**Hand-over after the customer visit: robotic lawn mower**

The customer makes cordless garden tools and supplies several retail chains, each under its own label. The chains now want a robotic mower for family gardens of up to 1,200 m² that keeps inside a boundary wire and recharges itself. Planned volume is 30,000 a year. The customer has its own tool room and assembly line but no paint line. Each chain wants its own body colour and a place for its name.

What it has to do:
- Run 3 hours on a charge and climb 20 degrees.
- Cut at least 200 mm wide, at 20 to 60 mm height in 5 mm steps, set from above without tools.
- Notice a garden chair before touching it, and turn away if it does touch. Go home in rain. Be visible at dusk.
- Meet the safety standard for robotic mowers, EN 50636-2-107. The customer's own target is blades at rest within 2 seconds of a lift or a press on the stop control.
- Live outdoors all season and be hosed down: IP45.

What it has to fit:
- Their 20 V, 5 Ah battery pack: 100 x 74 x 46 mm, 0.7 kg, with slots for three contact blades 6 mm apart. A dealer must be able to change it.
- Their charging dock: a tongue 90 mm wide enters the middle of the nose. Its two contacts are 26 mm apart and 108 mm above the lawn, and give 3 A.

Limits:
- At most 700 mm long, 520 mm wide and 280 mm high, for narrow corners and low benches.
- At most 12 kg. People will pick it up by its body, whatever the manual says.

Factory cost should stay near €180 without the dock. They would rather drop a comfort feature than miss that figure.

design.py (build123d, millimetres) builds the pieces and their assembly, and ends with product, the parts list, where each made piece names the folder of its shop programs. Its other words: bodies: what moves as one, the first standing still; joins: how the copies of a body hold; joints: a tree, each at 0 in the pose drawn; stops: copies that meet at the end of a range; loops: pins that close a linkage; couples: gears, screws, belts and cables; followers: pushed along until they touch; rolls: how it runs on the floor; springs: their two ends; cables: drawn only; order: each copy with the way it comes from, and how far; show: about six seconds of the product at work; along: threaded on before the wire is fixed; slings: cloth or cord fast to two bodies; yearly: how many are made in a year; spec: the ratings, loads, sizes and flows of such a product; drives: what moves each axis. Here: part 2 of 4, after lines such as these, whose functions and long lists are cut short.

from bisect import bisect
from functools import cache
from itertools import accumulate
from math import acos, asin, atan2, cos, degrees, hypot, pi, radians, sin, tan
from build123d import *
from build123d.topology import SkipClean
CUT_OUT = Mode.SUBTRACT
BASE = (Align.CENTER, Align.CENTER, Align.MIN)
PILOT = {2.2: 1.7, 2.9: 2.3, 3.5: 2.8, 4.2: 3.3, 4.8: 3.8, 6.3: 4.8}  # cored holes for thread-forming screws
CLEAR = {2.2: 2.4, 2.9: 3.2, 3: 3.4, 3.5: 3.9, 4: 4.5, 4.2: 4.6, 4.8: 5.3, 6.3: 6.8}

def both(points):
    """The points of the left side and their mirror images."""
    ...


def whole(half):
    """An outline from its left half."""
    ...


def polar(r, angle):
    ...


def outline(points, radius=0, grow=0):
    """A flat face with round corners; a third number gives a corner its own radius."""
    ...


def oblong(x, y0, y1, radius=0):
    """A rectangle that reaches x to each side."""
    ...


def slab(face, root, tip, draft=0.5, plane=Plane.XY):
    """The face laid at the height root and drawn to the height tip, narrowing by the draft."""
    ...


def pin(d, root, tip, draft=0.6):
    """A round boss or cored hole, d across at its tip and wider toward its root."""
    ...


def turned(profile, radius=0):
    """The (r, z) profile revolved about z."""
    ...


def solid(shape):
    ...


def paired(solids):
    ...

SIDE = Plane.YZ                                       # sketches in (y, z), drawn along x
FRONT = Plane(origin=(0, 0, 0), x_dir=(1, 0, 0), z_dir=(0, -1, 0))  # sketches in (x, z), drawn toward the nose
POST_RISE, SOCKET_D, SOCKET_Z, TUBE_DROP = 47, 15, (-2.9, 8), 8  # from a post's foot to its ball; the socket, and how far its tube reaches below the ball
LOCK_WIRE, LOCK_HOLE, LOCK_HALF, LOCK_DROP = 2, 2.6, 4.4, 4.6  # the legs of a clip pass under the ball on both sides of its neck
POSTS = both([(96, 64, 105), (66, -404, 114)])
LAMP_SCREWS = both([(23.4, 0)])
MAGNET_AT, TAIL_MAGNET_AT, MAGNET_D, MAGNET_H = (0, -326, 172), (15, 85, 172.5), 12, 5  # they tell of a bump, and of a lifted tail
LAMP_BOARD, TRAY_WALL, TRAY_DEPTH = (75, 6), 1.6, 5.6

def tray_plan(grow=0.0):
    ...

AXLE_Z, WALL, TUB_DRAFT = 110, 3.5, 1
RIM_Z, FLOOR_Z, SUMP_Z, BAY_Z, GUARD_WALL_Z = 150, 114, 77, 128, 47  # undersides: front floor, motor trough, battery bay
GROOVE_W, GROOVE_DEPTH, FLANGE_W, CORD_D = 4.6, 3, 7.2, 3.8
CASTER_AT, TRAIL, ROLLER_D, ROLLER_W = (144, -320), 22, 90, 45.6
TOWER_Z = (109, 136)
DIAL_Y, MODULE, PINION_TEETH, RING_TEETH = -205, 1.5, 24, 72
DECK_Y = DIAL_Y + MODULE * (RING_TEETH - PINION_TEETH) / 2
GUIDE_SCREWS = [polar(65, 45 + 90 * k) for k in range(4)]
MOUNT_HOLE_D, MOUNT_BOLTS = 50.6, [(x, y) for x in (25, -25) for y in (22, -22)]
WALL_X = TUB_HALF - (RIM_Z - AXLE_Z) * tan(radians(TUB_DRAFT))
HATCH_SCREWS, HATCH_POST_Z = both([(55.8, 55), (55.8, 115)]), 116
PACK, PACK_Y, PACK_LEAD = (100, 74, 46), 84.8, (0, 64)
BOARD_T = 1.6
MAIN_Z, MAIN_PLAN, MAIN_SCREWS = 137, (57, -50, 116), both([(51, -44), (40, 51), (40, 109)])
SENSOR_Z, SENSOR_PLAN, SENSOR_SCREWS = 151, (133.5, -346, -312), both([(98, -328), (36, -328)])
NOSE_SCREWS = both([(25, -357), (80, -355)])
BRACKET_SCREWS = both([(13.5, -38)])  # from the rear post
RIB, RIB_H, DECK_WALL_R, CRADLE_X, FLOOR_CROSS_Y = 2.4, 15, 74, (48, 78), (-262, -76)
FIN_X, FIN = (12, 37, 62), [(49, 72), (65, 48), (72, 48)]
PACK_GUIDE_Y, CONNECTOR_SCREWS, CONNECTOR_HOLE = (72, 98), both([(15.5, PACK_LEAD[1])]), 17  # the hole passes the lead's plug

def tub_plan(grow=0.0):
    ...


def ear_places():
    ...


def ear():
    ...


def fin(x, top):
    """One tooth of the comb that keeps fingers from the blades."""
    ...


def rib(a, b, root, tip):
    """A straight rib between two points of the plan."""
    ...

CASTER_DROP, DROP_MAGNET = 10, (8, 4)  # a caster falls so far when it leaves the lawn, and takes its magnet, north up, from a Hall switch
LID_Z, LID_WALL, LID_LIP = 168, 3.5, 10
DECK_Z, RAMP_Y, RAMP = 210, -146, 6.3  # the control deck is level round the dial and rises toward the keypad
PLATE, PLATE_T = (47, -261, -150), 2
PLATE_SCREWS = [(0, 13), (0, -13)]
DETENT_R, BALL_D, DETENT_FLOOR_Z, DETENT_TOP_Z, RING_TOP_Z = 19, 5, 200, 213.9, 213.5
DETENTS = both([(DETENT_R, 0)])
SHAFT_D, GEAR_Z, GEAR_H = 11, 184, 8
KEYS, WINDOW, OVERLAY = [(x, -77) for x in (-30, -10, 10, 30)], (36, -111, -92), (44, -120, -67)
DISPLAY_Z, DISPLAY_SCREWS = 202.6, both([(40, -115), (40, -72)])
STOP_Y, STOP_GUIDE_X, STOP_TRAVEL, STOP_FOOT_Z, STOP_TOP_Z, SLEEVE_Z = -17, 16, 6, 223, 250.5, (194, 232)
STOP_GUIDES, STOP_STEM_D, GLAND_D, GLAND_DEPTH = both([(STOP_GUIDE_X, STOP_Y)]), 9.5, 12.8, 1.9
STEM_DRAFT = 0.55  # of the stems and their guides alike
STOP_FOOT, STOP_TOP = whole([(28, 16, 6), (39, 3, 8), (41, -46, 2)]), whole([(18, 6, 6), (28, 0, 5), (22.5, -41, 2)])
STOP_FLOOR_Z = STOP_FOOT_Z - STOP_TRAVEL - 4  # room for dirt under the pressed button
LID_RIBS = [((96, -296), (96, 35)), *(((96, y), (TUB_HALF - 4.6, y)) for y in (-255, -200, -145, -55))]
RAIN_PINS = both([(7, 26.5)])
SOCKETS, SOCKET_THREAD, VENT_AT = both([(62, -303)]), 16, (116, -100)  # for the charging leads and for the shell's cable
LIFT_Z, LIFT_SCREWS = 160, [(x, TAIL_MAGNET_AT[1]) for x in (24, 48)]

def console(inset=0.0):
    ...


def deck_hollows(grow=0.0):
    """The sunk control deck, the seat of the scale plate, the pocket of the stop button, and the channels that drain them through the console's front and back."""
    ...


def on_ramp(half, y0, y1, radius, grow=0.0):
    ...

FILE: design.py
def make_lid():
    seat = DECK_Z - PLATE_T
    with BuildPart() as part:
        add(slab(tub_plan(FLANGE_W), RIM_Z, RIM_Z + LID_WALL, 0.6))
        add(slab(tub_plan(-2.5), RIM_Z, LID_Z, 2))
        add(slab(tub_plan(-WALL - 0.3), RIM_Z, RIM_Z - LID_LIP, 2))  # the lip centres it in the tub before the height gears meet
        add(console())
        with Locations(*ear_places()):
            add(slab(ear(), RIM_Z, RIM_Z + LID_WALL, 1))
            add(pin(CLEAR[4.2], RIM_Z + 5, RIM_Z - 1), mode=CUT_OUT)
        add(deck_hollows(), mode=CUT_OUT)
        add(slab(tub_plan(-2.3 - LID_WALL), RIM_Z - LID_LIP, LID_Z - LID_WALL, 2), mode=CUT_OUT)
        add(solid(console(LID_WALL) - deck_hollows(LID_WALL)), mode=CUT_OUT)
        add(paired([rib(a, b, LID_Z - LID_WALL + 1, RIM_Z + 4 + (k > 0)) for k, (a, b) in enumerate(LID_RIBS)]))
        # the dial's bearing with its O-ring, the screws of the scale plate and the pockets of the two detents
        with Locations((0, DIAL_Y)):
            add(pin(17.2, seat - 1, GEAR_Z + GEAR_H + 0.8))
            add([pin(SHAFT_D + 0.3, GEAR_Z, seat), pin(14.2, seat + 1, seat - 2.4, 0)], mode=CUT_OUT)
            with Locations(*PLATE_SCREWS):
                add(pin(5.6, seat - 1, seat - 10))
                add(pin(PILOT[2.9], seat + 1, seat - 8.4), mode=CUT_OUT)
            with Locations(*DETENTS):
                add([pin(8.6, seat - 1, DETENT_TOP_Z), pin(8.6, seat - 1, DETENT_FLOOR_Z - 2)])
                add(pin(BALL_D + 0.1, DETENT_TOP_Z + 1, DETENT_FLOOR_Z), mode=CUT_OUT)
        # two ribs keep the ring gear down
        with Locations(*both([(44, DECK_Y + 37)])):
            add(slab(oblong(1.3, -3, 3, 1), DECK_Z - 0.5, GEAR_Z + GEAR_H + 0.4))
        # display and keys
        for x, y in DISPLAY_SCREWS:
            top = DECK_Z + (y - RAMP_Y) * tan(radians(RAMP))
            with Locations((x, y)):
                add(pin(5, top - 1.5, DISPLAY_Z + BOARD_T))
                add(pin(PILOT[2.2], DISPLAY_Z, DISPLAY_Z + 8.4), mode=CUT_OUT)
        add(slab(oblong(WINDOW[0] - 8, WINDOW[1] + 2, WINDOW[2] - 2, 1.5), 220, 208), mode=CUT_OUT)
        with Locations(*KEYS):
            add(pin(14, 222, 211), mode=CUT_OUT)
        # guides of the stop button, each with a seat for an O-ring 10 x 1.5; the button ends its stroke on the web between them
        add(rib(*STOP_GUIDES, STOP_FLOOR_Z - 1, SLEEVE_Z[1]))
        with Locations(*STOP_GUIDES):
            add([pin(GLAND_D + 4, STOP_FLOOR_Z - 1, SLEEVE_Z[1]), pin(STOP_STEM_D + 4.4, STOP_FLOOR_Z - 1, SLEEVE_Z[0])])
            add([pin(STOP_STEM_D + 0.35, SLEEVE_Z[1] + 1, SLEEVE_Z[0], STEM_DRAFT), pin(GLAND_D, SLEEVE_Z[1] + 1, SLEEVE_Z[1] - GLAND_DEPTH, 0)], mode=CUT_OUT)
        with Locations(*LIFT_SCREWS):
            add(pin(5, LID_Z - 1, LIFT_Z + BOARD_T))
            add(pin(PILOT[2.2], LIFT_Z, LID_Z - 1), mode=CUT_OUT)
        with Locations(*RAIN_PINS):
            add(pin(3.1, 226, 217, 0), mode=CUT_OUT)
        for points, thread in ((SOCKETS, SOCKET_THREAD), ([VENT_AT], 12)):
            with Locations(*points):
                add(pin(thread + 0.2, LID_Z + 1, LID_Z - 5), mode=CUT_OUT)
    return part.part


FILM, WINDOW_T = 0.15, 0.3


def make_keypad_overlay():
    with BuildPart() as part:
        with BuildSketch():
            add(on_ramp(*OVERLAY, 8))
            add(on_ramp(*WINDOW, 5), mode=CUT_OUT)
        extrude(amount=FILM)
    return part.part


def make_display_window():
    with BuildPart() as part:
        with BuildSketch():
            add(on_ramp(*WINDOW, 4.8, -0.2))
        extrude(amount=WINDOW_T)
    return part.part


STOP_WALL, STOP_LAND, STOP_SLOTS, STOP_SLOT_PITCH, STOP_BACK_Y, STOP_ROUND = 2.4, 1.8, 12, 5.8, -37.6, 1.6


def stop_body(inset=0.0):
    foot, top = ([(x, max(y, back) if inset else y, r + 1) for x, y, r in p] for p, back in ((STOP_FOOT, STOP_BACK_Y - 0.2), (STOP_TOP, STOP_BACK_Y + 0.3)))
    rows = ((foot, STOP_FOOT_Z), (foot, STOP_FOOT_Z + STOP_LAND), (top, STOP_TOP_Z - inset))
    body = Solid.make_loft([(Pos(0, 0, z) * outline(plan, grow=-inset)).outer_wire() for plan, z in rows], ruled=True)
    return body if inset else body.fillet(STOP_ROUND, body.faces().sort_by(Axis.Z)[-1].edges())


def make_stop_button():
    with BuildPart() as part:
        add(stop_body())
        # slots between the fins of its front
        front = slab(outline(whole([(38.5, STOP_FOOT_Z - 1), (38.5, STOP_FOOT_Z + 1), (20.5, STOP_TOP_Z - STOP_WALL)])), -STOP_BACK_Y - 1, 50, 0, FRONT)
        for k in range(STOP_SLOTS):
            add(solid(front & Pos((k - (STOP_SLOTS - 1) / 2) * STOP_SLOT_PITCH, 0) * slab(oblong(2, -50, STOP_BACK_Y), STOP_FOOT_Z - 1, STOP_TOP_Z, 0.6)), mode=CUT_OUT)
        add(stop_body(STOP_WALL), mode=CUT_OUT)
        with Locations(*STOP_GUIDES):
            add(pin(STOP_STEM_D, STOP_TOP_Z - 1, SLEEVE_Z[0], STEM_DRAFT))
            add([pin(PILOT[4.8] - 0.5, SLEEVE_Z[0], STOP_TOP_Z - 6.5, STEM_DRAFT), pin(CLEAR[4.8], SLEEVE_Z[0] - 1, SLEEVE_Z[0] + 7)], mode=CUT_OUT)
        add(rib((-4, STOP_Y), (4, STOP_Y), STOP_TOP_Z - 1, SLEEVE_Z[1] + STOP_TRAVEL))
        # slanting grip grooves
        field = outline(whole([(15, 2), (24, -3), (19.5, -37)]))
        for k in range(-7, 7):
            line = field & Edge.make_line((-40, STOP_Y + 40 + 5 * k), (40, STOP_Y - 40 + 5 * k))
            a, b = (line.edges()[0] @ t + Vector(0, 0, STOP_TOP_Z) for t in (0, 1))
            add(Solid.extrude(Face(Wire.make_polygon([a + Vector(1, 1, 0.3), a + Vector(-1, -1, 0.3), a - Vector(0, 0, 0.6)])), b - a), mode=CUT_OUT)
    return part.part


YOKE_Z, STOP_MAGNET = SLEEVE_Z[0] - 3.5, (6, 3)
STOP_MAGNET_Z = DISPLAY_Z - 3.4 - STOP_MAGNET[1]


def make_stop_yoke():
    """Joins the button's stems and holds a magnet under the display board's Hall switches: 82 mT at rest, of which they need 63.
    A press draws it away: they let go after 2.7 of the 6 mm, at 30 mT at the latest. A lost magnet stops the mower too."""
    d, height = STOP_MAGNET
    with BuildPart() as part:
        add(slab(oblong(STOP_GUIDE_X + 6.5, STOP_Y - 6.5, STOP_Y + 6.5, 4), YOKE_Z, SLEEVE_Z[0], 1))
        with Locations(*STOP_GUIDES):
            add(pin(CLEAR[4.8], SLEEVE_Z[0] + 1, YOKE_Z - 1), mode=CUT_OUT)
        with Locations((0, STOP_Y)):
            add(pin(d + 3.4, YOKE_Z + 1, STOP_MAGNET_Z + height))
            add([pin(d + 0.15, STOP_MAGNET_Z + height + 1, STOP_MAGNET_Z), pin(4.5, YOKE_Z - 1, STOP_MAGNET_Z - 2.2)], mode=CUT_OUT)
    return part.part


HATCH, HATCH_T, HATCH_RIM, GASKET_T, GASKET_W = (65.5, 43, 126), 3, 12, 3, 4
FOAM_SQUEEZED = 2 / 3  # closed-cell gaskets are pressed to this share of their thickness
HATCH_SEAT_Z, HATCH_RING_Z = HATCH_POST_Z - 4, HATCH_POST_Z - 1.15  # where a screw's head bears, and the floor of its O-ring's seat
HATCH_Z = SUMP_Z - FOAM_SQUEEZED * GASKET_T
PAD, PAD_Y = (60, 20, 10), 94


def make_battery_hatch():
    """Four hollow posts stand beside the battery and take the screws, each sealed by an O-ring 4 x 1.5; under it, the middle of the finger comb.
    With its rim and cross rib it bows 0.2 mm between the screws, of the 1 mm by which the gasket is squeezed."""
    (half, front, rear), under = HATCH, HATCH_Z - HATCH_T
    with BuildPart() as part:
        add(slab(oblong(*HATCH, 9), HATCH_Z, under - HATCH_RIM, 0.6))
        for y0, y1 in ((front + RIB, (front + rear - RIB) / 2), ((front + rear + RIB) / 2, rear - RIB)):
            add(slab(oblong(half - RIB, y0, y1, 9 - RIB), under - HATCH_RIM, under, 0.6), mode=CUT_OUT)
        with Locations(*HATCH_SCREWS):
            add(pin(10.2, HATCH_Z - 1, HATCH_POST_Z))
            add([pin(7, HATCH_Z - HATCH_T, HATCH_SEAT_Z), pin(CLEAR[3.5], HATCH_SEAT_Z - 1, HATCH_POST_Z), pin(7.1, HATCH_POST_Z + 1, HATCH_RING_Z, 0)], mode=CUT_OUT)
        add([fin(side * x, HATCH_Z - 1) for x in FIN_X for side in (1, -1)])
    return part.part


def make_hatch_gasket():
    with BuildPart() as part:
        with BuildSketch():
            add(oblong(*HATCH, 9))
            add(oblong(HATCH[0] - GASKET_W, HATCH[1] + GASKET_W, HATCH[2] - GASKET_W, 9 - GASKET_W), mode=CUT_OUT)
        extrude(amount=GASKET_T)
    return part.part


def make_battery_pad():
    with BuildPart() as part:
        with BuildSketch():
            RectangleRounded(*PAD[:2], 4)
        extrude(amount=PAD[2])
    return part.part


# A rear post stands on a sprung plunger, which 9 N draws right out: the shell rises before the tail leaves the lawn.
PLUNGER, PLUNGER_LIFT, PLUNGER_WASHER = (6.4, 10, 25), 8, (6.4, 18, 1.6)  # bore, outside, length
PLUNGER_Z = POSTS[0][2] - PLUNGER[2]


def make_post_bracket():
    """Guides the plunger of a rear post behind the motor trough, and carries two teeth of the finger comb."""
    x, y, top = POSTS[0]
    with BuildPart() as part:
        add(slab(oblong(25.5, 2 - y, 21.5, 3.5), SUMP_Z - WALL, SUMP_Z, 1))
        add(slab(oblong(25, -21, 21, 3), SUMP_Z - 1, top, 1))
        pockets = [oblong(FIN_X[0] - 1.5, -17.8, 17.8, 1.5), *(Pos(side * (FIN_X[0] + 5.7), 0) * oblong(4.2, -17.8, 17.8, 1.5) for side in (1, -1))]
        add([slab(pocket, SUMP_Z - WALL - 1, top - WALL, 0.6) for pocket in pockets], mode=CUT_OUT)
        add(pin(PLUNGER[1] + 4.8, top - 1, PLUNGER_Z + PLUNGER_LIFT))
        add(pin(PLUNGER[1] + 0.25, PLUNGER_Z, top, 0.5), mode=CUT_OUT)
        add([Pos(0, -y) * fin(side * FIN_X[0], SUMP_Z - WALL + 1) for side in (1, -1)])
        with Locations(*BRACKET_SCREWS):
            add(pin(CLEAR[4.2], SUMP_Z + 1, SUMP_Z - 5), mode=CUT_OUT)
    return part.part


CONTACT_Y, CONTACT_X, CONTACT_SCREW_Y, CONTACT_T, CONTACT_W = -424, 13, -409, 0.6, 12
NOSE_PLAN = whole([(98, -346, 6), (98, -444.5, 3.5), (88, -447, 3.5), (87, CONTACT_Y, 4)])


def make_nose_bracket():
    """Carries the front posts and the charging contacts. Its two horns stop the shell after 7 mm and take the drive's thrust."""
    with BuildPart() as part:
        add(slab(outline(NOSE_PLAN), FLOOR_Z, FLOOR_Z - 11, 1))
        add(slab(outline(NOSE_PLAN, grow=-2.7), FLOOR_Z - 11, FLOOR_Z - WALL, 1), mode=CUT_OUT)
        with Locations(*both([(48, -385)])):
            add(slab(oblong(1.1, -37.5, 37.5), FLOOR_Z - 1, FLOOR_Z - 10))
        with Locations(*both([(CONTACT_X, CONTACT_SCREW_Y)])):
            add(pin(6.2, FLOOR_Z - 1, FLOOR_Z - 11))
            add(pin(PILOT[2.9], FLOOR_Z + 1, FLOOR_Z - 9.6), mode=CUT_OUT)
        for points, size in ((NOSE_SCREWS, 4.2), ([p[:2] for p in POSTS[2:]], 6.3)):
            with Locations(*points):
                add(pin(CLEAR[size], FLOOR_Z - 5, FLOOR_Z + 1), mode=CUT_OUT)
    return part.part


CONTACT_LEG, CONTACT_DROP, CONTACT_BEND = 22, 11, 0.6


def make_charging_contact():
    """Origin: under the strip, at the front edge of the nose bracket."""
    t, r = CONTACT_T, CONTACT_BEND
    with BuildPart() as part:
        add(slab(outline([(CONTACT_LEG, 0), (CONTACT_LEG, t), (-r - t, t, r + t), (-r - t, -CONTACT_DROP), (-r, -CONTACT_DROP), (-r, 0, r)]), -CONTACT_W / 2, CONTACT_W / 2, 0, SIDE))
        with Locations((0, CONTACT_SCREW_Y - CONTACT_Y)):
            Hole(CLEAR[2.9] / 2, 2)
    return part.part


# ---------------------------------------------------------------- shell posts
SEAT_D, SEAT_T, SPIGOT_H, POST_SPRING = 34, 4, 9, (16, 2, 26)  # spring: outside, wire, fitted length
POST_H, STUD_BALL = 2 * SEAT_T + POST_SPRING[2], 10
HEAD_D = 24  # the upper seat is narrower, so that a rear post rises past the tub's flange
SPRING_GRIP = 0.4  # each end coil is wound onto a spigot so much wider than its bore
SPRING_LUGS, SPRING_LUG = ((0, 3.2), (180, 5.4)), (7.4, 3.2, 1.9)  # and under two lugs: angle and height; reach, width and thickness


def folds(inner, outer, z0, z1, count, wall):
    """Both faces of a bellows, from z0 up to z1."""
    line = [(outer if k % 2 else inner, z0 + (z1 - z0) * k / (2 * count)) for k in range(2 * count + 1)]
    shift = wall * hypot(1, (outer - inner) * 2 * count / (z1 - z0))
    return line, [(r - shift, z) for r, z in line]


def lug_windows():
    """Through these the tool forms the undersides of a seat's lugs."""
    reach, width, thickness = SPRING_LUG
    root = POST_SPRING[0] / 2 - POST_SPRING[1] - 0.6
    return [Rot(0, 0, a) * slab(outline([(root, -width / 2 - 0.3), (reach + 0.6, -width / 2 - 0.3), (reach + 0.6, width / 2 + 0.3), (root, width / 2 + 0.3)], grow=0.12), -1, SEAT_T + z, 0.6) for a, z in SPRING_LUGS]


def spring_lugs(grow=0.0):
    reach, width, thickness = SPRING_LUG
    plan = outline([(4.5, -width / 2), (reach, -width / 2), (reach, width / 2), (4.5, width / 2)], grow=grow)
    return [Rot(0, 0, a) * slab(plan, z - grow, z + thickness + grow, 0) for a, z in SPRING_LUGS]


def make_spring_seat(d=SEAT_D):
    """The spring is screwed under its two lugs, which hold it when the mower hangs from its shell."""
    r = POST_SPRING[0] / 2 - POST_SPRING[1]
    with BuildPart() as part:
        add(pin(d, 0, SEAT_T, 1))
        add(turned([(0, 1), (r + SPRING_GRIP / 2, 1), (r + SPRING_GRIP / 2, SEAT_T + 2), (r - 0.05, SEAT_T + 3), (r - 0.15, SEAT_T + SPIGOT_H - 1.5), (r - 1, SEAT_T + SPIGOT_H), (0, SEAT_T + SPIGOT_H)]))
        add(lug_windows(), mode=CUT_OUT)
        with Locations((0, 0, SEAT_T)):
            add(spring_lugs())
        add(pin(PILOT[6.3], 0, SEAT_T + SPIGOT_H), mode=CUT_OUT)
    return part.part


def make_post_head():
    return make_spring_seat(HEAD_D)


def post_bellows_profile():
    """Its last fold runs in to the neck that grips the head."""
    r, neck = SEAT_D / 2 - 0.45, HEAD_D / 2 - 0.45
    outside, inside = folds(r + 1.6, 21.5, 7, POST_H - 5, 4, 1.1)
    return ([(r + 1.6, 0.3), *outside[:-1], (neck + 1.6, POST_H - 3), (neck + 1.6, POST_H - 1), (neck, POST_H + 1.2), (neck - 3, POST_H + 1.2)],
            [(r, 0.3), *inside[:-1], (neck, POST_H - 3.4), (neck, POST_H - 1.2), (neck - 1, POST_H), (neck - 3, POST_H)])


def make_post_bellows():
    outside, inside = post_bellows_profile()
    with BuildPart() as part:
        add(turned(outside + inside[::-1]))
    return part.part


def make_post_socket():
    """Cushions the ball, and lies shut in between the ribs of its tube and the clip. Origin: the middle of the ball."""
    r, (low, high) = SOCKET_D / 2, SOCKET_Z
    with BuildPart() as part:
        add(turned([(0, low), (r + 0.3, low), (r + 0.3, 4), (r - 0.2, high - 0.6), (r - 0.8, high), (0, high)]))
        Sphere(STUD_BALL / 2 + 0.05, mode=CUT_OUT)
        add(turned([(0, low - 1), (6.3, low - 1), (4.6, low + 0.7), (4.6, 0), (0, 0)]), mode=CUT_OUT)
    return part.part


LOCK_LEG, LOCK_BEND, LOCK_ANGLE, LOCK_TIP = 18, 4, 20, 1  # each leg ends in a wave 0.5 high, and a tip that leads it in


def make_socket_clip():
    """A hairpin whose legs bar the ball's way out; their waves snap in behind the tube. Origin: under the ball, between the legs."""
    with BuildPart() as part:
        with BuildLine() as path:
            ThreePointArc((-LOCK_HALF, -LOCK_LEG / 2), (0, -LOCK_LEG / 2 - LOCK_HALF), (LOCK_HALF, -LOCK_LEG / 2))
            for side in (-1, 1):
                leg = Line((side * LOCK_HALF, -LOCK_LEG / 2), (side * LOCK_HALF, LOCK_LEG / 2))
                rise = JernArc(leg @ 1, leg % 1, LOCK_BEND, side * LOCK_ANGLE)
                crest = JernArc(rise @ 1, rise % 1, LOCK_BEND, -side * 2 * LOCK_ANGLE)
                tip = Line(crest @ 1, crest @ 1 + crest % 1 * LOCK_TIP)
        with BuildSketch(Plane(origin=tip @ 1, z_dir=tip % 1)):
            Circle(LOCK_WIRE / 2)
        sweep(path=path.wire())
    return part.part


def coil(outer, wire, length):
    with BuildPart() as part:
        Cylinder(outer / 2, length, align=BASE)
        Cylinder(outer / 2 - wire, length, align=BASE, mode=CUT_OUT)
    return part.part


STOP_WASHER = (10.5, 20, 2)
STOP_SEAT_Z = SLEEVE_Z[1] + STOP_WASHER[2]  # on a washer that holds the O-ring in its seat
STOP_SPRING = (13, 0.9, round(STOP_TOP_Z - STOP_WALL - STOP_SEAT_Z, 1))
DETENT_SPRING = (4.8, 0.7, 11.15)
PLUNGER_SPRING = (17.6, 1, PLUNGER[2] - WALL)


def make_post_spring():
    """The lugs of its seats reach in between its coils."""
    lugs = spring_lugs(0.05)
    with BuildPart() as part:
        add(coil(*POST_SPRING))
        add(lugs + [Pos(0, 0, POST_SPRING[2]) * Rot(180, 0, 0) * lug for lug in lugs], mode=CUT_OUT)
    return part.part


def make_plunger_spring():
    return coil(*PLUNGER_SPRING)


def make_stop_spring():
    return coil(*STOP_SPRING)


def make_detent_spring():
    return coil(*DETENT_SPRING)


# ---------------------------------------------------------------- drive wheels: z runs outward along the axle
WHEEL_D, RIM_R, LUGS, SPOKES = 220, 98.3, 24, 5
ROWS = (166, 186.5, 207, 228)  # the three rows of lugs lie between these
WEB_Z, COVER_R = 216, 93.8
GEARHEAD_Z, GEARHEAD_SCREWS = 150, [polar(17.5, 45 + 90 * k) for k in range(4)]  # 42 mm planetary gearhead: M3 on 35, pilot 25
AXLE_D, AXLE_FLAT, HUB_Z, HUB_AF = 12, 4.5, (171, 188), 22
FLANGE_Z, BEARING_Z = 145.5, 156
FLANGE, MOUNT_GASKET_T, MOUNT_LAND = (33, 31), 2, 7.4  # the flange bears on its rim and on a land at each bolt; the foam between them takes 150 N
CATCHES, CATCH_W, CATCH_R, CATCH_Z = [288 + 72 * k for k in range(SPOKES)], 10, 94, WEB_Z + 6  # they hold the cover's bead
TREAD_SCREWS = [polar(87.5, 270 + 72 * k) for k in range(SPOKES)]
BAY_PLAN, BAY_FLOOR_Z, HUB_CAP_Z = whole([(11, 25), (54, 76), (0, 115)]), 224, 232
WINDOW_PLAN = [(-10, 42), (17, 67), (28, 63), (7, 32), (0, 32)]
WINDOW_MOUTH = [(-16, 42), (15, 72), (31, 66), (8, 30), (-3, 30)]


def mount_gasket_plan(grow=0.0):
    x, y = (half - 1.5 + grow for half in FLANGE)
    return oblong(x, -y, y, 4.5 + grow)


def make_mount_gasket():
    """Seals round the mount's spigot and round each of its bolts."""
    with BuildPart() as part:
        with BuildSketch():
            add(mount_gasket_plan())
            Circle(MOUNT_HOLE_D / 2, mode=CUT_OUT)
            with Locations(*MOUNT_BOLTS):
                Circle(MOUNT_LAND / 2 + 0.15, mode=CUT_OUT)
        extrude(amount=MOUNT_GASKET_T)
    return part.part


def make_motor_mount():
    face = Pos(0, 0, WALL_X) * Rot(TUB_DRAFT, 0, 0)  # the flange leans with the tub's wall
    with BuildPart() as part:
        add(slab(oblong(FLANGE[0], -FLANGE[1], FLANGE[1], 6), FLANGE_Z, WALL_X - 2, 1))
        add(face * Solid.make_box(90, 90, 10, Plane((-45, -45, -10))), mode=CUT_OUT)
        recess = face * slab(mount_gasket_plan(0.15), -1, FOAM_SQUEEZED * MOUNT_GASKET_T, 0)
        add(solid(recess - [Pos(*p) * pin(MOUNT_LAND, WALL_X - 3, FLANGE_Z, 0) for p in MOUNT_BOLTS]), mode=CUT_OUT)
        add(turned([(0, 137), (24.5, 137), (25.1, 137.8), (25.15, FLANGE_Z), (24.9, GEARHEAD_Z + 4), (14.6, GEARHEAD_Z + 4), (14.4, BEARING_Z + 11.5), (0, BEARING_Z + 11.5)]))
        add(turned([(0, 136), (21.6, 136), (21.3, GEARHEAD_Z), (12.55, GEARHEAD_Z), (12.55, GEARHEAD_Z + 2.3), (10.3, GEARHEAD_Z + 2.3), (10.3, BEARING_Z), (11.96, BEARING_Z), (11.96, BEARING_Z + 6), (12.08, BEARING_Z + 11), (12.5, BEARING_Z + 11.5), (0, BEARING_Z + 11.5)]), mode=CUT_OUT)  # seat for a 6901 and a 12 x 24 x 5 seal
        with Locations(*MOUNT_BOLTS):
            add(pin(CLEAR[4], 138, FLANGE_Z + 1), mode=CUT_OUT)
        with Locations(*GEARHEAD_SCREWS):
            add([pin(CLEAR[3], GEARHEAD_Z - 1, GEARHEAD_Z + 4), pin(7.2, BEARING_Z + 12, GEARHEAD_Z + 4)], mode=CUT_OUT)  # with room for a sealing washer
    return part.part

def d_section(grow=0.0):
    with BuildSketch(mode=Mode.PRIVATE) as sketch:
        Circle(AXLE_D / 2 + grow)
        with Locations((0, AXLE_FLAT + grow + 2)):
            Rectangle(14, 4, mode=CUT_OUT)
    return sketch.face()


def make_wheel_hub():
    with BuildPart() as part:
        with BuildSketch(Plane.XY.offset(HUB_Z[0])):
            RegularPolygon(HUB_AF / 2, 6, major_radius=False)
            fillet(vertices(), 1)
            add(d_section(0.03), mode=CUT_OUT)
        extrude(amount=HUB_Z[1] - HUB_Z[0])
    return part.part


def lugs(root, tip, phase):
    """One row of pointed lugs, drawn from the mould's parting, with their free corner cut off."""
    r = WHEEL_D / 2
    lug = slab(outline([(RIM_R - 1.5, -3), (r, -1.2), (r, 1.2), (RIM_R - 1.5, 3)]), root, tip)
    way = 1 if tip > root else -1
    lug = lug.split(Plane((r, 0, tip - 2.5 * way), z_dir=(1, 0, 1.6 * way)), keep=Keep.BOTTOM)
    return [Rot(0, 0, phase + 360 * k / LUGS) * lug for k in range(LUGS)]


def catch_windows():
    """Through these the tool forms the undersides of the catches."""
    half = CATCH_W / 2 + 0.5
    return [Rot(0, 0, a) * slab(outline([(CATCH_R - 3, -half), (CATCH_R + 0.75, -half), (CATCH_R + 0.75, half), (CATCH_R - 3, half)]), WEB_Z, CATCH_Z) for a in CATCHES]


def make_drive_wheel():
    _, inner, middle, outer = ROWS
    floor = HUB_Z[1]
    with BuildPart() as part:
        add(turned([(4.2, floor), (4.2, floor + 4), (14.6, floor + 4), (18.6, WEB_Z + WALL), (94.6, WEB_Z + WALL), (94.7, outer), (RIM_R - 0.3, outer),
                    (RIM_R, middle + 1.5), (RIM_R + 2, middle + 0.7), (RIM_R + 2, middle - 0.7), (RIM_R, middle - 1.5), (RIM_R - 0.3, inner), (95.3, inner), (94.9, WEB_Z), (21.8, WEB_Z), (17.8, floor), (15.4, floor), (15.1, HUB_Z[0] + 1), (8, HUB_Z[0] + 1), (8, floor)]))
        with BuildSketch(Plane.XY.offset(floor)):
            RegularPolygon(HUB_AF / 2, 6, major_radius=False)
            fillet(vertices(), 1)
        extrude(amount=-20, taper=-0.5, mode=CUT_OUT)
        add(lugs(middle, outer, 0) + lugs(middle, inner, 180 / LUGS))
        add(catch_windows(), mode=CUT_OUT)
        catch = Plane.XZ * outline([(CATCH_R, CATCH_Z), (96, CATCH_Z), (96, CATCH_Z + 4), (94.8, CATCH_Z + 4), (CATCH_R, CATCH_Z + 1)])
        span = degrees(CATCH_W / CATCH_R)
        add([Rot(0, 0, a - span / 2) * Solid.revolve(catch, span, Axis.Z) for a in CATCHES])
        with PolarLocations(0, 2 * SPOKES, 270):
            add(solid(slab(outline([(17, -1.3), (96.5, -1.3), (96.5, 1.3), (17, 1.3)]), WEB_Z + 1, inner + 4) - turned([(0, floor), (16, floor), (20, WEB_Z + 2), (0, WEB_Z + 2)])))
        with Locations(*TREAD_SCREWS):
            add(pin(7.8, WEB_Z + 1, inner))
            add(pin(PILOT[4.2] - 0.2, inner - 1, WEB_Z - 0.5), mode=CUT_OUT)
    return part.part


def make_tread_ring():
    """The inner row of lugs: a moulding of its own, since it stands in line with the outer row"""
    edge, joint = ROWS[:2]
    with BuildPart() as part:
        add(turned([(82, joint), (91.9, joint), (92, joint + 3), (94.2, joint + 3), (94.7, joint + 2.2), (94.75, joint), (RIM_R + 2, joint), (RIM_R + 2, joint - 1), (RIM_R, joint - 2), (RIM_R - 0.3, edge), (95.5, edge), (95.2, joint - WALL), (82.1, joint - WALL)]))
        add(lugs(joint, edge, 0))
        with Locations(*TREAD_SCREWS):
            add(pin(CLEAR[4.2], joint - 5, joint + 1), mode=CUT_OUT)
    return part.part


def make_wheel_cover():
    """Five spokes between sunk bays; in each bay a funnel reaches down to the wheel."""
    base, wall, top = WEB_Z + WALL, 2.3, HUB_CAP_Z + 0.5

    def bay(grow):
        return solid(slab(outline(BAY_PLAN, grow=grow), top, BAY_FLOOR_Z - grow, 26) & pin(2 * (78 + grow), top + 1, BAY_FLOOR_Z - grow - 0.5, 40))

    def funnel(grow):
        rows = ((WINDOW_PLAN, base), (WINDOW_MOUTH, BAY_FLOOR_Z + 0.3))
        return Solid.make_loft([(Pos(0, 0, z) * outline(plan, 2, grow)).outer_wire() for plan, z in rows], ruled=True)

    with BuildPart() as part:
        add(turned([(0, base), (94.45, base), (94.45, base + 2.4), (COVER_R, base + 2.4), (COVER_R - 0.1, 227), (90, 228.8), (86, 227.8), (26, HUB_CAP_Z), (0, HUB_CAP_Z)]))
        room = turned([(0, base - 1), (91.7, base - 1), (91.4, 225.4), (89.6, 226.3), (86, 225.4), (26, HUB_CAP_Z - wall), (0, HUB_CAP_Z - wall)])
        add(solid(room - [Rot(0, 0, 72 * k) * lining for lining in (bay(wall), funnel(wall)) for k in range(SPOKES)]), mode=CUT_OUT)
        with PolarLocations(0, SPOKES):
            add(bay(0), mode=CUT_OUT)
            add(funnel(0), mode=CUT_OUT)
    return part.part


# ---------------------------------------------------------------- casters: origin on the lawn under the swivel
STEM_D, CROWN_Z, FORK_IN, FORK_WALL = 8, 96, 23, 4.3
FORK_OUT = FORK_IN + FORK_WALL - (CROWN_Z - ROLLER_D / 2) * tan(radians(0.5))
CLIP_D, CLIP_T, GROOVE_T, PIN_END = 7, 0.9, 0.95, 3.4  # DIN 6799; the pin runs on past the groove


def fork_holes():
    return [Pos(0, TRAIL, ROLLER_D / 2) * Rot(0, 90 * side, 0) * pin(STEM_D + 0.1, FORK_IN + 12, FORK_IN - 1, 0) for side in (1, -1)]


def make_caster_fork():
    with BuildPart() as part:
        add(slab(oblong(FORK_IN + FORK_WALL, -16, 36, 3), CROWN_Z, CROWN_Z + 4, 1))
        side = slab(outline([(-13, CROWN_Z), (33, CROWN_Z), (32, 35, 9), (16, 35, 9)]), -40, 40, 0, SIDE)
        with Locations(*both([(FORK_IN + FORK_WALL / 2, 0)])):
            add(solid(slab(oblong(FORK_WALL / 2, -30, 50), CROWN_Z, 30) & side))
        add(turned([(0, CROWN_Z + 1), (8, CROWN_Z + 1), (7.8, TOWER_Z[0] - 2), (6, TOWER_Z[0] - 2), (6, TOWER_Z[0]), (0, TOWER_Z[0])]))
        with PolarLocations(0, 3, 0, 180, endpoint=True):
            add(slab(outline([(6, -1.3), (22, -1.3), (22, 1.3), (6, 1.3)]), CROWN_Z + 3, TOWER_Z[0] - 4, 1))
        add([pin(STEM_D + 0.02, CROWN_Z - 1, CROWN_Z + 7.5, 0), pin(STEM_D + 0.1, TOWER_Z[0] + 1, CROWN_Z + 7.5)], mode=CUT_OUT)
        add(fork_holes(), mode=CUT_OUT)
    return part.part


ROLLER_LAND, TONGUE = 9, (1.2, 1.5)  # the length that runs on the axle; width and height


def make_roller_half():
    """Two make a roller, welded at the rim alone, where the tongue of each enters the groove of the other; z runs from its middle along the axle."""
    r, side, (width, height) = ROLLER_D / 2, ROLLER_W / 2, TONGUE
    middle = r - 1.8
    with BuildPart() as part:
        with BuildSketch(Plane.XZ):
            with BuildLine():
                Line((r, 0), (r, 2))
                Spline((r, 2), (r - 0.8, 9), (r - 3.2, 15.6), (r - 7.6, 19.9), (32, side - 1))
                Polyline((32, side - 1), (28, side - 1), (27, side - 1.8), (26, side - 1), (8, side - 1), (7, side), (4.6, side), (4.25, side - 0.5), (4.15, side - ROLLER_LAND),
                         (4.5, side - ROLLER_LAND - 1), (4.7, 1), (7.3, 1), (7.6, side - 4.6), (31.6, side - 4.6))
                Spline((31.6, side - 4.6), (r - 9.4, 16.8), (r - 6.3, 13.8), (r - 4.3, 8.2), (r - 3.6, 0))
                Line((r - 3.6, 0), (r, 0))
            make_face()
        revolve(axis=Axis.Z)
        tongue = Plane.XZ * outline([(middle - width / 2, 0), (middle + width / 2, 0), (middle + width / 2 - 0.1, -height), (middle - width / 2 + 0.1, -height)])
        add(Rot(0, 0, -88) * Solid.revolve(tongue, 176, Axis.Z))
        groove = Plane.XZ * outline([(middle - width / 2 - 0.1, 0), (middle + width / 2 + 0.1, 0), (middle + width / 2, height), (middle - width / 2, height)])
        add(Rot(0, 0, 91) * Solid.revolve(groove, 178, Axis.Z), mode=CUT_OUT)
    return part.part


def grooved_pin(d, head_d, head_h, groove_z):
    r = d / 2
    return turned([(0, -head_h), (head_d / 2, -head_h, 0.4), (head_d / 2, 0), (r, 0), (r, groove_z), (CLIP_D / 2, groove_z), (CLIP_D / 2, groove_z + GROOVE_T), (r, groove_z + GROOVE_T), (r, groove_z + PIN_END - 0.5), (r - 0.5, groove_z + PIN_END), (0, groove_z + PIN_END)])


SHIM, SHAFT_FIT, KNURL = (8.1, 12, 0.5), -0.04, (STEM_D + 0.1, 7)  # the greased stem slides in its bearings, and is knurled where the fork grips it
STEM_GROOVE, AXLE_GROOVE, PIN_HEAD = TOWER_Z[1] + SHIM[2] + CASTER_DROP - CROWN_Z, round(2 * FORK_OUT + 0.3, 1), (13, 2.5)


def make_caster_stem():
    with BuildPart() as part:
        add(grooved_pin(STEM_D + SHAFT_FIT, *PIN_HEAD, STEM_GROOVE))
        add(pin(KNURL[0], 0, KNURL[1], 0))
    return part.part


def make_caster_axle():
    with BuildPart() as part:
        add(grooved_pin(STEM_D, *PIN_HEAD, AXLE_GROOVE))
    return part.part


# ---------------------------------------------------------------- cutting deck and height adjustment: origin under the disc
CUT, CUT_RANGE, CUT_STEP, DIAL_STEP = 45, (20, 60), 5, 36  # as set; the dial turns 36 degrees for each 5 mm
CAM_TURN = DIAL_STEP * PINION_TEETH / RING_TEETH / CUT_STEP  # degrees of the cam for each mm
FLOAT = 7
CARRIER_Z, CARRIER_TOP, CARRIER_R, LUG_T, LUG_R = CUT + 33, CUT + 114, 34, 4, 43.5
LUG_ANGLES, HORN_H, HORN_HALF_ANGLE = (30, 150, 270), 22, 26  # three horns between the lugs lengthen the greased slide to 55 mm at the lowest cut, and 79 from 45 up
SLIDE_DRAFT, SLIDE_PLAY = tan(radians(0.55)), 0.15
MOTOR_D, MOTOR_H, MOTOR_Z, MOTOR_SCREWS = 57, 60, CARRIER_Z + WALL, [polar(19, 45 + 90 * k) for k in range(4)]  # 57 mm brushless motor: M4 on 38, pilot 22
GUIDE_Z, CAM_Z, CAM_R = FLOOR_Z + WALL + 1.1, FLOOR_Z + WALL + 4.1, (38.5, 42.3)
GUIDE_FOOT_Z, GUIDE_R, CAM_FOOT_R = 101, 71, 50
RING_WEB_Z, RING_R, PINION_Z = GEAR_Z - 3, MODULE * RING_TEETH / 2 + 4.7, GEAR_Z + 0.6
PILLAR_ANGLES = [a + (CUT - CUT_RANGE[0]) * CAM_TURN + 12 for a in LUG_ANGLES]
SPINDLE_D, DISC_HUB_Z, DISC_HUB_D, DISC_SPIGOT = 8, (CUT + 14, CUT + 25.5), 36, (14, 2.8)
DISC_SCREWS = [polar(12.5, 60 + 120 * k) for k in range(3)]
BLADE, BLADE_HOLE, BLADE_REACH, PIVOT_R, BLADE_BEVEL = (50, 20, 0.8), 8.3, 34.5, 75, 20  # the tips run on a circle of 220
PIVOTS = (30, 150, 270)
DISC_Z, DISC_R, GUARD_R = CUT + 1.4, 88, 118
GUARD_RIM_Z, GUARD_FOOT_Z, COMB_GAP, COMB_PITCH, COMB_GAPS = CUT + 4, CUT - 5, 8, 6, 23  # the pitch in degrees
INSERT_Z = (DISC_Z + 3, DISC_Z + 9)


MOTOR_GASKET, SQUEEZED = (13.2, 26.3, 1), 0.8  # radii, thickness; it lies in a recess of four fifths of that


def make_motor_gasket():
    """Seals round each of the blade motor's screws."""
    inner, outer, thickness = MOTOR_GASKET
    with BuildPart() as part:
        with BuildSketch():
            Circle(outer)
            Circle(inner, mode=CUT_OUT)
            with Locations(*MOTOR_SCREWS):
                Circle(CLEAR[4] / 2, mode=CUT_OUT)
        extrude(amount=thickness)
    return part.part


def horn_gaps(reach=60):
    half = 60 - HORN_HALF_ANGLE
    gap = slab(outline([polar(20, -half), polar(reach, -half), polar(reach, half), polar(20, half)]), CARRIER_TOP + HORN_H + 1, CARRIER_TOP, 1)
    return [Rot(0, 0, a) * gap for a in LUG_ANGLES]


def make_motor_carrier():
    foot, tip, top = CARRIER_R - (CARRIER_TOP - CARRIER_Z) * SLIDE_DRAFT, CARRIER_R + HORN_H * SLIDE_DRAFT, CARRIER_TOP + HORN_H
    with BuildPart() as part:
        add(turned([(6.5, CARRIER_Z - 0.5), (9, CARRIER_Z - 0.5), (9, CARRIER_Z - 5), (9.4, CARRIER_Z - 5.5), (11.6, CARRIER_Z - 5.5), (11.8, CARRIER_Z), (foot - 0.8, CARRIER_Z), (foot, CARRIER_Z + 0.8), (tip, top),
                    (tip - 3.2, top), (foot - 3.2, MOTOR_Z), (11.1, MOTOR_Z), (11.1, MOTOR_Z - 2.1), (6.5, MOTOR_Z - 2.1)]))
        add(horn_gaps(), mode=CUT_OUT)
        lug = slab(outline([(-LUG_T / 2 - 0.06, CARRIER_TOP), (-LUG_T / 2, CARRIER_TOP - 7, 1.95), (LUG_T / 2, CARRIER_TOP - 7, 1.95), (LUG_T / 2 + 0.06, CARRIER_TOP)]), CARRIER_R - 2, LUG_R, 0, SIDE)
        add([Rot(0, 0, a) * lug for a in LUG_ANGLES])
        inner, outer, thickness = MOTOR_GASKET
        add(turned([(inner - 0.2, MOTOR_Z + 1), (inner - 0.2, MOTOR_Z - SQUEEZED * thickness), (outer + 0.2, MOTOR_Z - SQUEEZED * thickness), (outer + 0.2, MOTOR_Z + 1)]), mode=CUT_OUT)
        with Locations(*MOTOR_SCREWS):
            add(pin(CLEAR[4], MOTOR_Z + 1, CARRIER_Z - 1), mode=CUT_OUT)
    return part.part


def make_deck_guide():
    """Its bore tapers as the carrier does."""
    floor, top = FLOOR_Z + WALL, RING_WEB_Z - 1
    bore = CARRIER_R + SLIDE_PLAY - (CARRIER_TOP - CUT + CUT_RANGE[0] - GUIDE_FOOT_Z) * SLIDE_DRAFT
    with BuildPart() as part:
        add(turned([(bore, GUIDE_FOOT_Z), (bore + 2.6, GUIDE_FOOT_Z), (bore + 3, GUIDE_Z), (59.5, GUIDE_Z), (59.6, floor), (GUIDE_R - 0.05, floor), (GUIDE_R, CAM_Z), (CAM_R[0] - 0.25, CAM_Z), (CAM_R[0] - 0.8, top - 0.6), (CAM_R[0] - 1.4, top), (bore + 1.3, top), (bore + (top - GUIDE_FOOT_Z) * SLIDE_DRAFT, top - 0.8)]))
        slot = slab(outline([(-LUG_T / 2 - 0.2, CAM_Z + 4), (LUG_T / 2 + 0.2, CAM_Z + 4), (LUG_T / 2 + 0.7, top + 1), (-LUG_T / 2 - 0.7, top + 1)]), 30, 42, 0, SIDE)
        add([Rot(0, 0, a) * slot for a in LUG_ANGLES], mode=CUT_OUT)
        with Locations(*GUIDE_SCREWS):
            add(pin(CLEAR[3.5], CAM_Z + 1, floor - 1), mode=CUT_OUT)
    return part.part


def cam_tab(grow=0.0):
    return outline([(39.25 - grow, -3 - grow), (41.5 + grow, -3 - grow), (41.5 + grow, 3 + grow), (39.25 - grow, 3 + grow)])


def make_height_cam():
    """A crown of three left-hand ramps, on which the carrier's lugs rest, between three pillars.
    With the lid off, the deck's weight turns it until the lugs meet the pillars: that is the lowest cut, and times the gears for a dial set there."""
    inner, outer = CAM_R
    lead, rise = 360 / CAM_TURN, (RING_WEB_Z - CAM_Z) * tan(radians(0.6))
    rest = CARRIER_TOP - 7 + LUG_T / 2 - LUG_T / 2 * hypot(1, lead / (2 * pi * inner))
    with BuildPart() as part:
        add(turned([(inner, CAM_Z), (CAM_FOOT_R, CAM_Z), (CAM_FOOT_R, CAM_Z + 2.2), (outer, CAM_Z + 2.2), (outer - rise, RING_WEB_Z), (inner + rise, RING_WEB_Z)]))
        low = (CUT - CUT_RANGE[0]) * CAM_TURN + 3.3
        start = Rot(0, 0, low + 2) * Pos(0, 0, rest - (low + 2) / CAM_TURN)
        helix = Edge.make_helix(lead, lead * 110 / 360, 40, lefthand=True)
        ramp = start * Solid.sweep(Plane.XZ * outline([(36, 0), (45, 0), (45, 70), (36, 70)]), Wire([helix]), is_frenet=True)
        sector = slab(outline([polar(20, low + 2), polar(60, low + 0.5), polar(75, low - 52.5), polar(60, low - 104.3), polar(20, low - 105.8)]), RING_WEB_Z + 1, CAM_Z + 2.6, 0.7)
        add([Rot(0, 0, a) * solid(ramp & sector) for a in LUG_ANGLES], mode=CUT_OUT)
        add([Rot(0, 0, a) * slab(cam_tab(), RING_WEB_Z - 1, GEAR_Z, 0) for a in PILLAR_ANGLES])
    return part.part


def gear_outline(teeth, tip, root, thicker):
    """Involute teeth of 20 degrees, one of them on +x."""
    pitch = MODULE * teeth / 2
    base = pitch * cos(radians(20))
    involute = lambda r: degrees(tan(acos(min(base / r, 1))) - acos(min(base / r, 1)))
    half = lambda r: degrees((pi * MODULE / 2 + thicker) / 2 / pitch) + involute(pitch) - involute(r)
    rising, falling = [polar(r, -half(r)) for r in (root, pitch, tip)], [polar(r, half(r)) for r in (tip, pitch, root)]
    tooth = [Edge.make_three_point_arc(*rising), Edge.make_line(rising[-1], falling[0]), Edge.make_three_point_arc(*falling), Edge.make_line(falling[-1], polar(root, 360 / teeth - half(root)))]
    return Face(Wire([edge.rotate(Axis.Z, 360 * k / teeth) for k in range(teeth) for edge in tooth]))


TOOTH_POINT = 1.5  # the teeth of both gears are pointed over this length, and find each other from 1.5 mm off


def make_ring_gear():
    pitch = MODULE * RING_TEETH / 2
    with BuildPart() as part:
        add(turned([(36.5, RING_WEB_Z), (RING_R, RING_WEB_Z), (RING_R - 0.1, GEAR_Z + GEAR_H), (45, GEAR_Z + GEAR_H), (45, GEAR_Z), (36.6, GEAR_Z)]))
        gaps = gear_outline(RING_TEETH, pitch + 1.25 * MODULE, pitch - 0.9 * MODULE, 0.2)
        mouths = gear_outline(RING_TEETH, pitch + 1.25 * MODULE, pitch - 0.4 * MODULE, 1.5)
        add(slab(gaps, GEAR_Z, GEAR_Z + GEAR_H - TOOTH_POINT, 0), mode=CUT_OUT)
        loft([Pos(0, 0, GEAR_Z + GEAR_H - TOOTH_POINT) * gaps, Pos(0, 0, GEAR_Z + GEAR_H) * mouths], ruled=True, mode=CUT_OUT)
        add([Rot(0, 0, a) * slab(cam_tab(0.1), RING_WEB_Z, GEAR_Z, 0) for a in PILLAR_ANGLES], mode=CUT_OUT)
    return part.part


FLATS_Z, FLATS_AF = (216, 228), 8


def flats(grow=0.0):
    with BuildSketch(mode=Mode.PRIVATE) as sketch:
        Circle(SHAFT_D / 2 - 0.1 + grow)
        Rectangle(FLATS_AF + 2 * grow, 20, mode=Mode.INTERSECT)
    return sketch.face()


def make_dial_pinion():
    """Origin: under the dial."""
    pitch, low, high = MODULE * PINION_TEETH / 2, PINION_Z, PINION_Z + GEAR_H
    with BuildPart() as part:
        teeth = gear_outline(PINION_TEETH, pitch + MODULE, pitch - 1.25 * MODULE, -0.2)
        points = gear_outline(PINION_TEETH, pitch + 0.35 * MODULE, pitch - 1.25 * MODULE, -1.5)
        add(slab(teeth, low + TOOTH_POINT, high, 0))
        loft([Pos(0, 0, low) * points, Pos(0, 0, low + TOOTH_POINT) * teeth], ruled=True)
        add(pin(SHAFT_D - 0.1, high - 1, FLATS_Z[0]))
        add(slab(flats(), *FLATS_Z))
        add([turned([(5.4, low), (13.6, low), (13.5, high - 3), (5.5, high - 3)]), pin(4.8, low - 1, FLATS_Z[0] - 4.5), pin(PILOT[4.2], FLATS_Z[1] + 1, FLATS_Z[0] - 2)], mode=CUT_OUT)
    return part.part


DIAL_D, DIAL_Z, DIAL_RIBS, CAP_D, CAP_FLOOR_Z = 67, (214.3, 235.5), 40, 45, 230.5
DIAL_RANGE = [(h - CUT) * DIAL_STEP / CUT_STEP for h in CUT_RANGE]
NOTCH_DEPTH, STOP_RIB_ANGLE, STOP_RIB_T, STOP_RIB_HALF_ANGLE = 1.2, 90, 4.3, 4.5
BALL_Z = DIAL_Z[0] + NOTCH_DEPTH - BALL_D / 2


def make_height_dial():
    low, high = DIAL_Z
    r, cap = DIAL_D / 2, CAP_D / 2
    with BuildPart() as part:
        add(turned([(0, FLATS_Z[1]), (cap + 2.2, FLATS_Z[1]), (cap + 2.3, high - 2.6), (r - 4, high - 3.4), (r - 3.4, low), (r - 0.7, low), (r - 1.2, high - 3), (r - 3, high - 1), (cap + 1, high), (cap + 0.1, high - 0.4), (cap, CAP_FLOOR_Z + 2.8), (cap, CAP_FLOOR_Z), (0, CAP_FLOOR_Z)]))
        with PolarLocations(r - 1.6, DIAL_RIBS):
            add(slab(outline([(-0.6, -1.9), (1.6, -1.1), (1.6, 1.1), (-0.6, 1.9)]), low, high - 3, 1))
        add(pin(15, FLATS_Z[1] + 1, FLATS_Z[0]))
        add([slab(flats(0.08), FLATS_Z[0], FLATS_Z[1]), pin(CLEAR[4.2], CAP_FLOOR_Z + 1, FLATS_Z[1] - 1)], mode=CUT_OUT)
        # detent track with a notch at each step, and the rib that ends the turn
        add(turned([(DETENT_R - 1.2, low), (DETENT_R + 1.2, low), (DETENT_R + 1.4, FLATS_Z[1] + 1), (DETENT_R - 1.4, FLATS_Z[1] + 1)]))
        apex = BALL_Z + BALL_D / 2 * 2 ** 0.5
        notch = slab(outline([(0, apex), (low - 1 - apex, low - 1), (apex - low + 1, low - 1)]), DETENT_R - 3, DETENT_R + 3, 0, SIDE)
        with PolarLocations(0, 360 // DIAL_STEP):
            add(notch, mode=CUT_OUT)
        add(Rot(0, 0, STOP_RIB_ANGLE) * slab(outline([(26, -STOP_RIB_T / 2), (r - 2.5, -STOP_RIB_T / 2), (r - 2.5, STOP_RIB_T / 2), (26, STOP_RIB_T / 2)]), high - 2.5, low))
    return part.part


def make_dial_cap():
    r, top = CAP_D / 2, DIAL_Z[1] + 0.7
    with BuildPart() as part:
        add(turned([(0, top), (r - 0.6, top), (r - 0.2, top - 0.6), (r - 0.1, CAP_FLOOR_Z + 2.8), (r - 0.1, CAP_FLOOR_Z + 0.5), (r - 0.45, CAP_FLOOR_Z), (r - 1.8, CAP_FLOOR_Z), (r - 1.9, top - 1.8), (0, top - 1.8)]))
        add(slab(outline([(0, -r + 3), (6, -r + 14), (-6, -r + 14)]), top + 0.1, top - 0.3, 0), mode=CUT_OUT)  # pointer
    return part.part


def make_scale_plate():
    """Origin: under the dial."""
    low = DECK_Z - PLATE_T
    with BuildPart() as part:
        add(slab(oblong(PLATE[0], PLATE[1] - DIAL_Y, PLATE[2] - DIAL_Y, 13), low, DECK_Z, 2))
        add(turned([(29.6, DECK_Z - 1), (44, DECK_Z - 1), (43.5, DECK_Z + 1), (41, RING_TOP_Z), (30, RING_TOP_Z)]))
        add(turned([(31.6, low), (41.8, low), (41.4, DECK_Z), (40, RING_TOP_Z - 2), (32, RING_TOP_Z - 2)]), mode=CUT_OUT)
        first, last = STOP_RIB_ANGLE + DIAL_RANGE[1] + STOP_RIB_HALF_ANGLE, STOP_RIB_ANGLE + DIAL_RANGE[0] + 360 - STOP_RIB_HALF_ANGLE
        add(Rot(0, 0, first) * Solid.revolve(Plane.XZ * outline([(26.4, DECK_Z - 1), (28.6, DECK_Z - 1), (28.5, DIAL_Z[0] + 3), (26.5, DIAL_Z[0] + 3)]), last - first, Axis.Z))
        add(pin(SHAFT_D + 0.6, DECK_Z + 1, low - 1), mode=CUT_OUT)
        with Locations(*PLATE_SCREWS):
            add(pin(CLEAR[2.9], DECK_Z + 1, low - 1), mode=CUT_OUT)
        with Locations(*DETENTS):
            add(pin(9, DECK_Z + 1, low - 1), mode=CUT_OUT)
        with PolarLocations(0, 9, 270 + DIAL_RANGE[0], DIAL_RANGE[1] - DIAL_RANGE[0], endpoint=True):
            add(slab(outline([(35.5, -0.5), (39.5, -0.5), (39.5, 0.5), (35.5, 0.5)]), RING_TOP_Z + 0.1, RING_TOP_Z - 0.4, 5), mode=CUT_OUT)  # a tick for each height
    return part.part


def deck_bellows_profile():
    floor, lip = FLOOR_Z + WALL, CARRIER_Z - 1.1
    outside, inside = folds(41.5, 50.5, CARRIER_Z + 2, floor - 3, 5, 0.8)  # 0.1 N/mm: the deck's 11 N draw it down to the lowest cut
    return [(27, lip), (39, lip), *outside, (47.6, floor), (58, floor)], [(27, lip + 1.4), (38.2, lip + 1.4), *inside, (46.8, floor + 1.4), (58, floor + 1.4)]


def make_deck_bellows():
    outside, inside = deck_bellows_profile()
    with BuildPart() as part:
        add(turned(outside + inside[::-1]))
    return part.part


def make_blade_guard():
    """Its skirt goes round the blades to 5 mm below them at every height; in front it is a comb that lets the grass in and keeps a finger out."""
    top = CUT + 25
    with BuildPart() as part:
        add(turned([(12.2, CARRIER_Z), (26, CARRIER_Z), (26.2, CARRIER_Z - 1.1), (38, CARRIER_Z - 1.1), (50, top), (GUARD_R - 4, top, 12), (GUARD_R, CUT + 6.5), (GUARD_R, GUARD_RIM_Z), (GUARD_R - 0.2, GUARD_FOOT_Z), (GUARD_R - 2.8, GUARD_FOOT_Z),
                    (GUARD_R - 3, GUARD_RIM_Z), (GUARD_R - 6.5, top - 3, 9), (49.2, top - 3), (37.2, CARRIER_Z - 4), (12.3, CARRIER_Z - 4)]))
        span = COMB_PITCH * (COMB_GAPS - 1)
        with PolarLocations(GUARD_R, COMB_GAPS, 270 - span / 2, span, endpoint=True):
            add(slab(oblong(6, -COMB_GAP / 2, COMB_GAP / 2), GUARD_FOOT_Z, GUARD_RIM_Z, 2), mode=CUT_OUT)
        with Locations(*MOTOR_SCREWS):
            add(pin(CLEAR[4], CARRIER_Z - 5, CARRIER_Z + 1), mode=CUT_OUT)
    return part.part


KEY_W, KEY_TO = 2, 5  # DIN 6885 key 2 x 2


def make_disc_hub():
    low, high = DISC_HUB_Z
    r, spigot = DISC_HUB_D / 2, DISC_SPIGOT[0] / 2
    with BuildPart() as part:
        add(turned([(0, low - DISC_SPIGOT[1]), (spigot - 0.5, low - DISC_SPIGOT[1]), (spigot, low - DISC_SPIGOT[1] + 0.5), (spigot, low), (r - 0.5, low), (r, low + 0.5), (r, high - 0.5), (r - 0.5, high), (0, high)]))
        add(pin(SPINDLE_D, high, low - 4, 0), mode=CUT_OUT)
        add(slab(outline([(0, -KEY_W / 2), (KEY_TO, -KEY_W / 2), (KEY_TO, KEY_W / 2), (0, KEY_W / 2)]), low - 4, high, 0), mode=CUT_OUT)
        with Locations(*DISC_SCREWS):
            add(pin(4, high, low, 0), mode=CUT_OUT)
    return part.part


def make_blade_disc():
    seat, bore = DISC_HUB_Z[0], DISC_SPIGOT[0] / 2 + 0.05
    with BuildPart() as part:
        add(turned([(bore, seat), (24, seat, 4), (40, DISC_Z + 3.2, 8), (DISC_R - 3.2, DISC_Z + 3.2), (DISC_R - 3, DISC_Z + 7), (DISC_R - 0.08, DISC_Z + 7), (DISC_R, DISC_Z), (39, DISC_Z, 11), (23, seat - 3.2, 1), (bore, seat - 3.2)]))
        with Locations(*[polar(PIVOT_R, a) for a in PIVOTS]):
            add(pin(10.5, DISC_Z + 1, INSERT_Z[1]))
            add([pin(5, *INSERT_Z, 0), pin(4.1, DISC_Z - 1, INSERT_Z[0], 0)], mode=CUT_OUT)  # for a heat-set insert M4, which the screw draws onto its seat
        with Locations(*DISC_SCREWS):
            add(pin(CLEAR[4], seat + 1, seat - 5), mode=CUT_OUT)
    return part.part


def make_blade():
    """Origin: its pivot. Both long edges are ground."""
    length, width, t = BLADE
    ground = t / tan(radians(BLADE_BEVEL))
    with BuildPart() as part:
        with BuildSketch(SIDE.offset(BLADE_REACH - length)):
            Polygon((-width / 2, 0), (width / 2, 0), (width / 2 - ground, t), (ground - width / 2, t), align=None)
        extrude(amount=length)
        Hole(BLADE_HOLE / 2, 2)
    return part.part


SCREW_HEAD, SCREW_SHOULDER, SCREW_NECK, SCREW_THREAD, SCREW_SOCKET = (13, 3), (8, DISC_Z - CUT), (3.54, 1), 10, (3, 2)


def make_blade_screw():
    """Origin: the face that the blade lies on; thread M4."""
    head, shoulder = SCREW_HEAD[0] / 2, SCREW_SHOULDER[0] / 2
    neck, run_out, tip = SCREW_NECK[0] / 2, SCREW_SHOULDER[1] + SCREW_NECK[1], SCREW_SHOULDER[1] + SCREW_THREAD
    with BuildPart() as part:
        add(turned([(0, -SCREW_HEAD[1]), (head - 1.5, -SCREW_HEAD[1]), (head, -1.2), (head, 0), (shoulder, 0), (shoulder, SCREW_SHOULDER[1]), (neck, SCREW_SHOULDER[1]), (neck, run_out), (2, run_out), (2, tip - 0.4), (1.6, tip), (0, tip)]))
        with BuildSketch(Plane.XY.offset(-SCREW_HEAD[1])):
            RegularPolygon(SCREW_SOCKET[0] / 2, 6, major_radius=False)
        extrude(amount=SCREW_SOCKET[1], mode=CUT_OUT)
    return part.part


# ---------------------------------------------------------------- bare circuit boards
DISPLAY_HALF, DISPLAY_TONGUE = 45, 7.5
PLUGS = {"battery": (0, 92), "left motor": (49, 4), "right motor": (-49, 4), "blade motor": (0, -43), "display": (27, -43),
         "sensors": (49, -24), "charge": (-28, -43), "shell": (-49, -24), "rain": (-22, 108), "lift": (24, 62)}  # on the main board
SENSOR_PLUG, DISPLAY_PLUG, LIFT_PLUG, PLUG_H = (20, -339), (27, -86), (36, TAIL_MAGNET_AT[1] - 2), 7
LAMP_PLUGS, POTTING_T = {"shell": (-47, 12), "left": (69, 8), "right": (-69, 8)}, 3.4  # sealed headers: x and length; the resin round them


def bare_board(plan, holes):
    with BuildPart() as part:
        with BuildSketch():
            add(plan)
            for points, d in holes:
                with Locations(*points):
                    Circle(d / 2, mode=CUT_OUT)
        extrude(amount=BOARD_T)
    return part.part


def make_main_board():
    return bare_board(oblong(*MAIN_PLAN, 4), [(MAIN_SCREWS, CLEAR[2.9]), ([PACK_LEAD], CONNECTOR_HOLE + 1)])


def make_sensor_board():
    return bare_board(oblong(*SENSOR_PLAN, 4), [(SENSOR_SCREWS, CLEAR[2.9])])


def make_display_board():
    front, rear = OVERLAY[1:]
    return bare_board(outline(whole([(DISPLAY_HALF, front), (DISPLAY_HALF, rear), (DISPLAY_TONGUE, rear), (DISPLAY_TONGUE, STOP_Y + 8)]), 2), [(DISPLAY_SCREWS, CLEAR[2.2])])


def make_lift_board():
    x, y = TAIL_MAGNET_AT[:2]
    return bare_board(outline([(x - 7, y - 8), (x + 38, y - 8), (x + 38, y + 8), (x - 7, y + 8)], 2), [(LIFT_SCREWS, CLEAR[2.2])])


def make_lamp_board():
    return bare_board(oblong(LAMP_BOARD[0], -LAMP_BOARD[1], LAMP_BOARD[1], 2), [(LAMP_SCREWS, CLEAR[2.2])])


def make_lamp_potting():
    """Poured into the tray of the lens, over the back of the board and its screws, and round its headers."""
    with BuildPart() as part:
        add(slab(tray_plan(), 0, -POTTING_T, 0))
        for x, length in LAMP_PLUGS.values():
            add(Pos(x, 0) * slab(oblong(length / 2 - 0.2, -4.5, 4.5), 0, -POTTING_T, 0), mode=CUT_OUT)
        with Locations(*LAMP_SCREWS):
            add(pin(4.3, 0, -1.9, 0), mode=CUT_OUT)
    return part.part


# ---------------------------------------------------------------- bought units
GEARMOTOR_Z, SHAFT_END_Z, TAP_DEPTH = (18, 36, 96), 204, 8  # end of the brake, start of the motor and of the gearhead
AXLE_PLAY = 0.025  # the output shaft slides through its bearing
HUB_FOOT_Z = DISC_HUB_Z[0] - DISC_SPIGOT[1]
KEY_L, KEY_Z = 10, DISC_HUB_Z[1] - 11.5
STUD_RISE, STUD_THREAD = POST_RISE - POST_H, 12
PACK_BLADES, CONNECTOR_FLANGE = [(x, PACK_LEAD[1]) for x in (-6, 0, 6)], 2.5
CONNECTOR_RING, CONNECTOR_GROOVE = (18, 1.5), (2.1, 1.15)
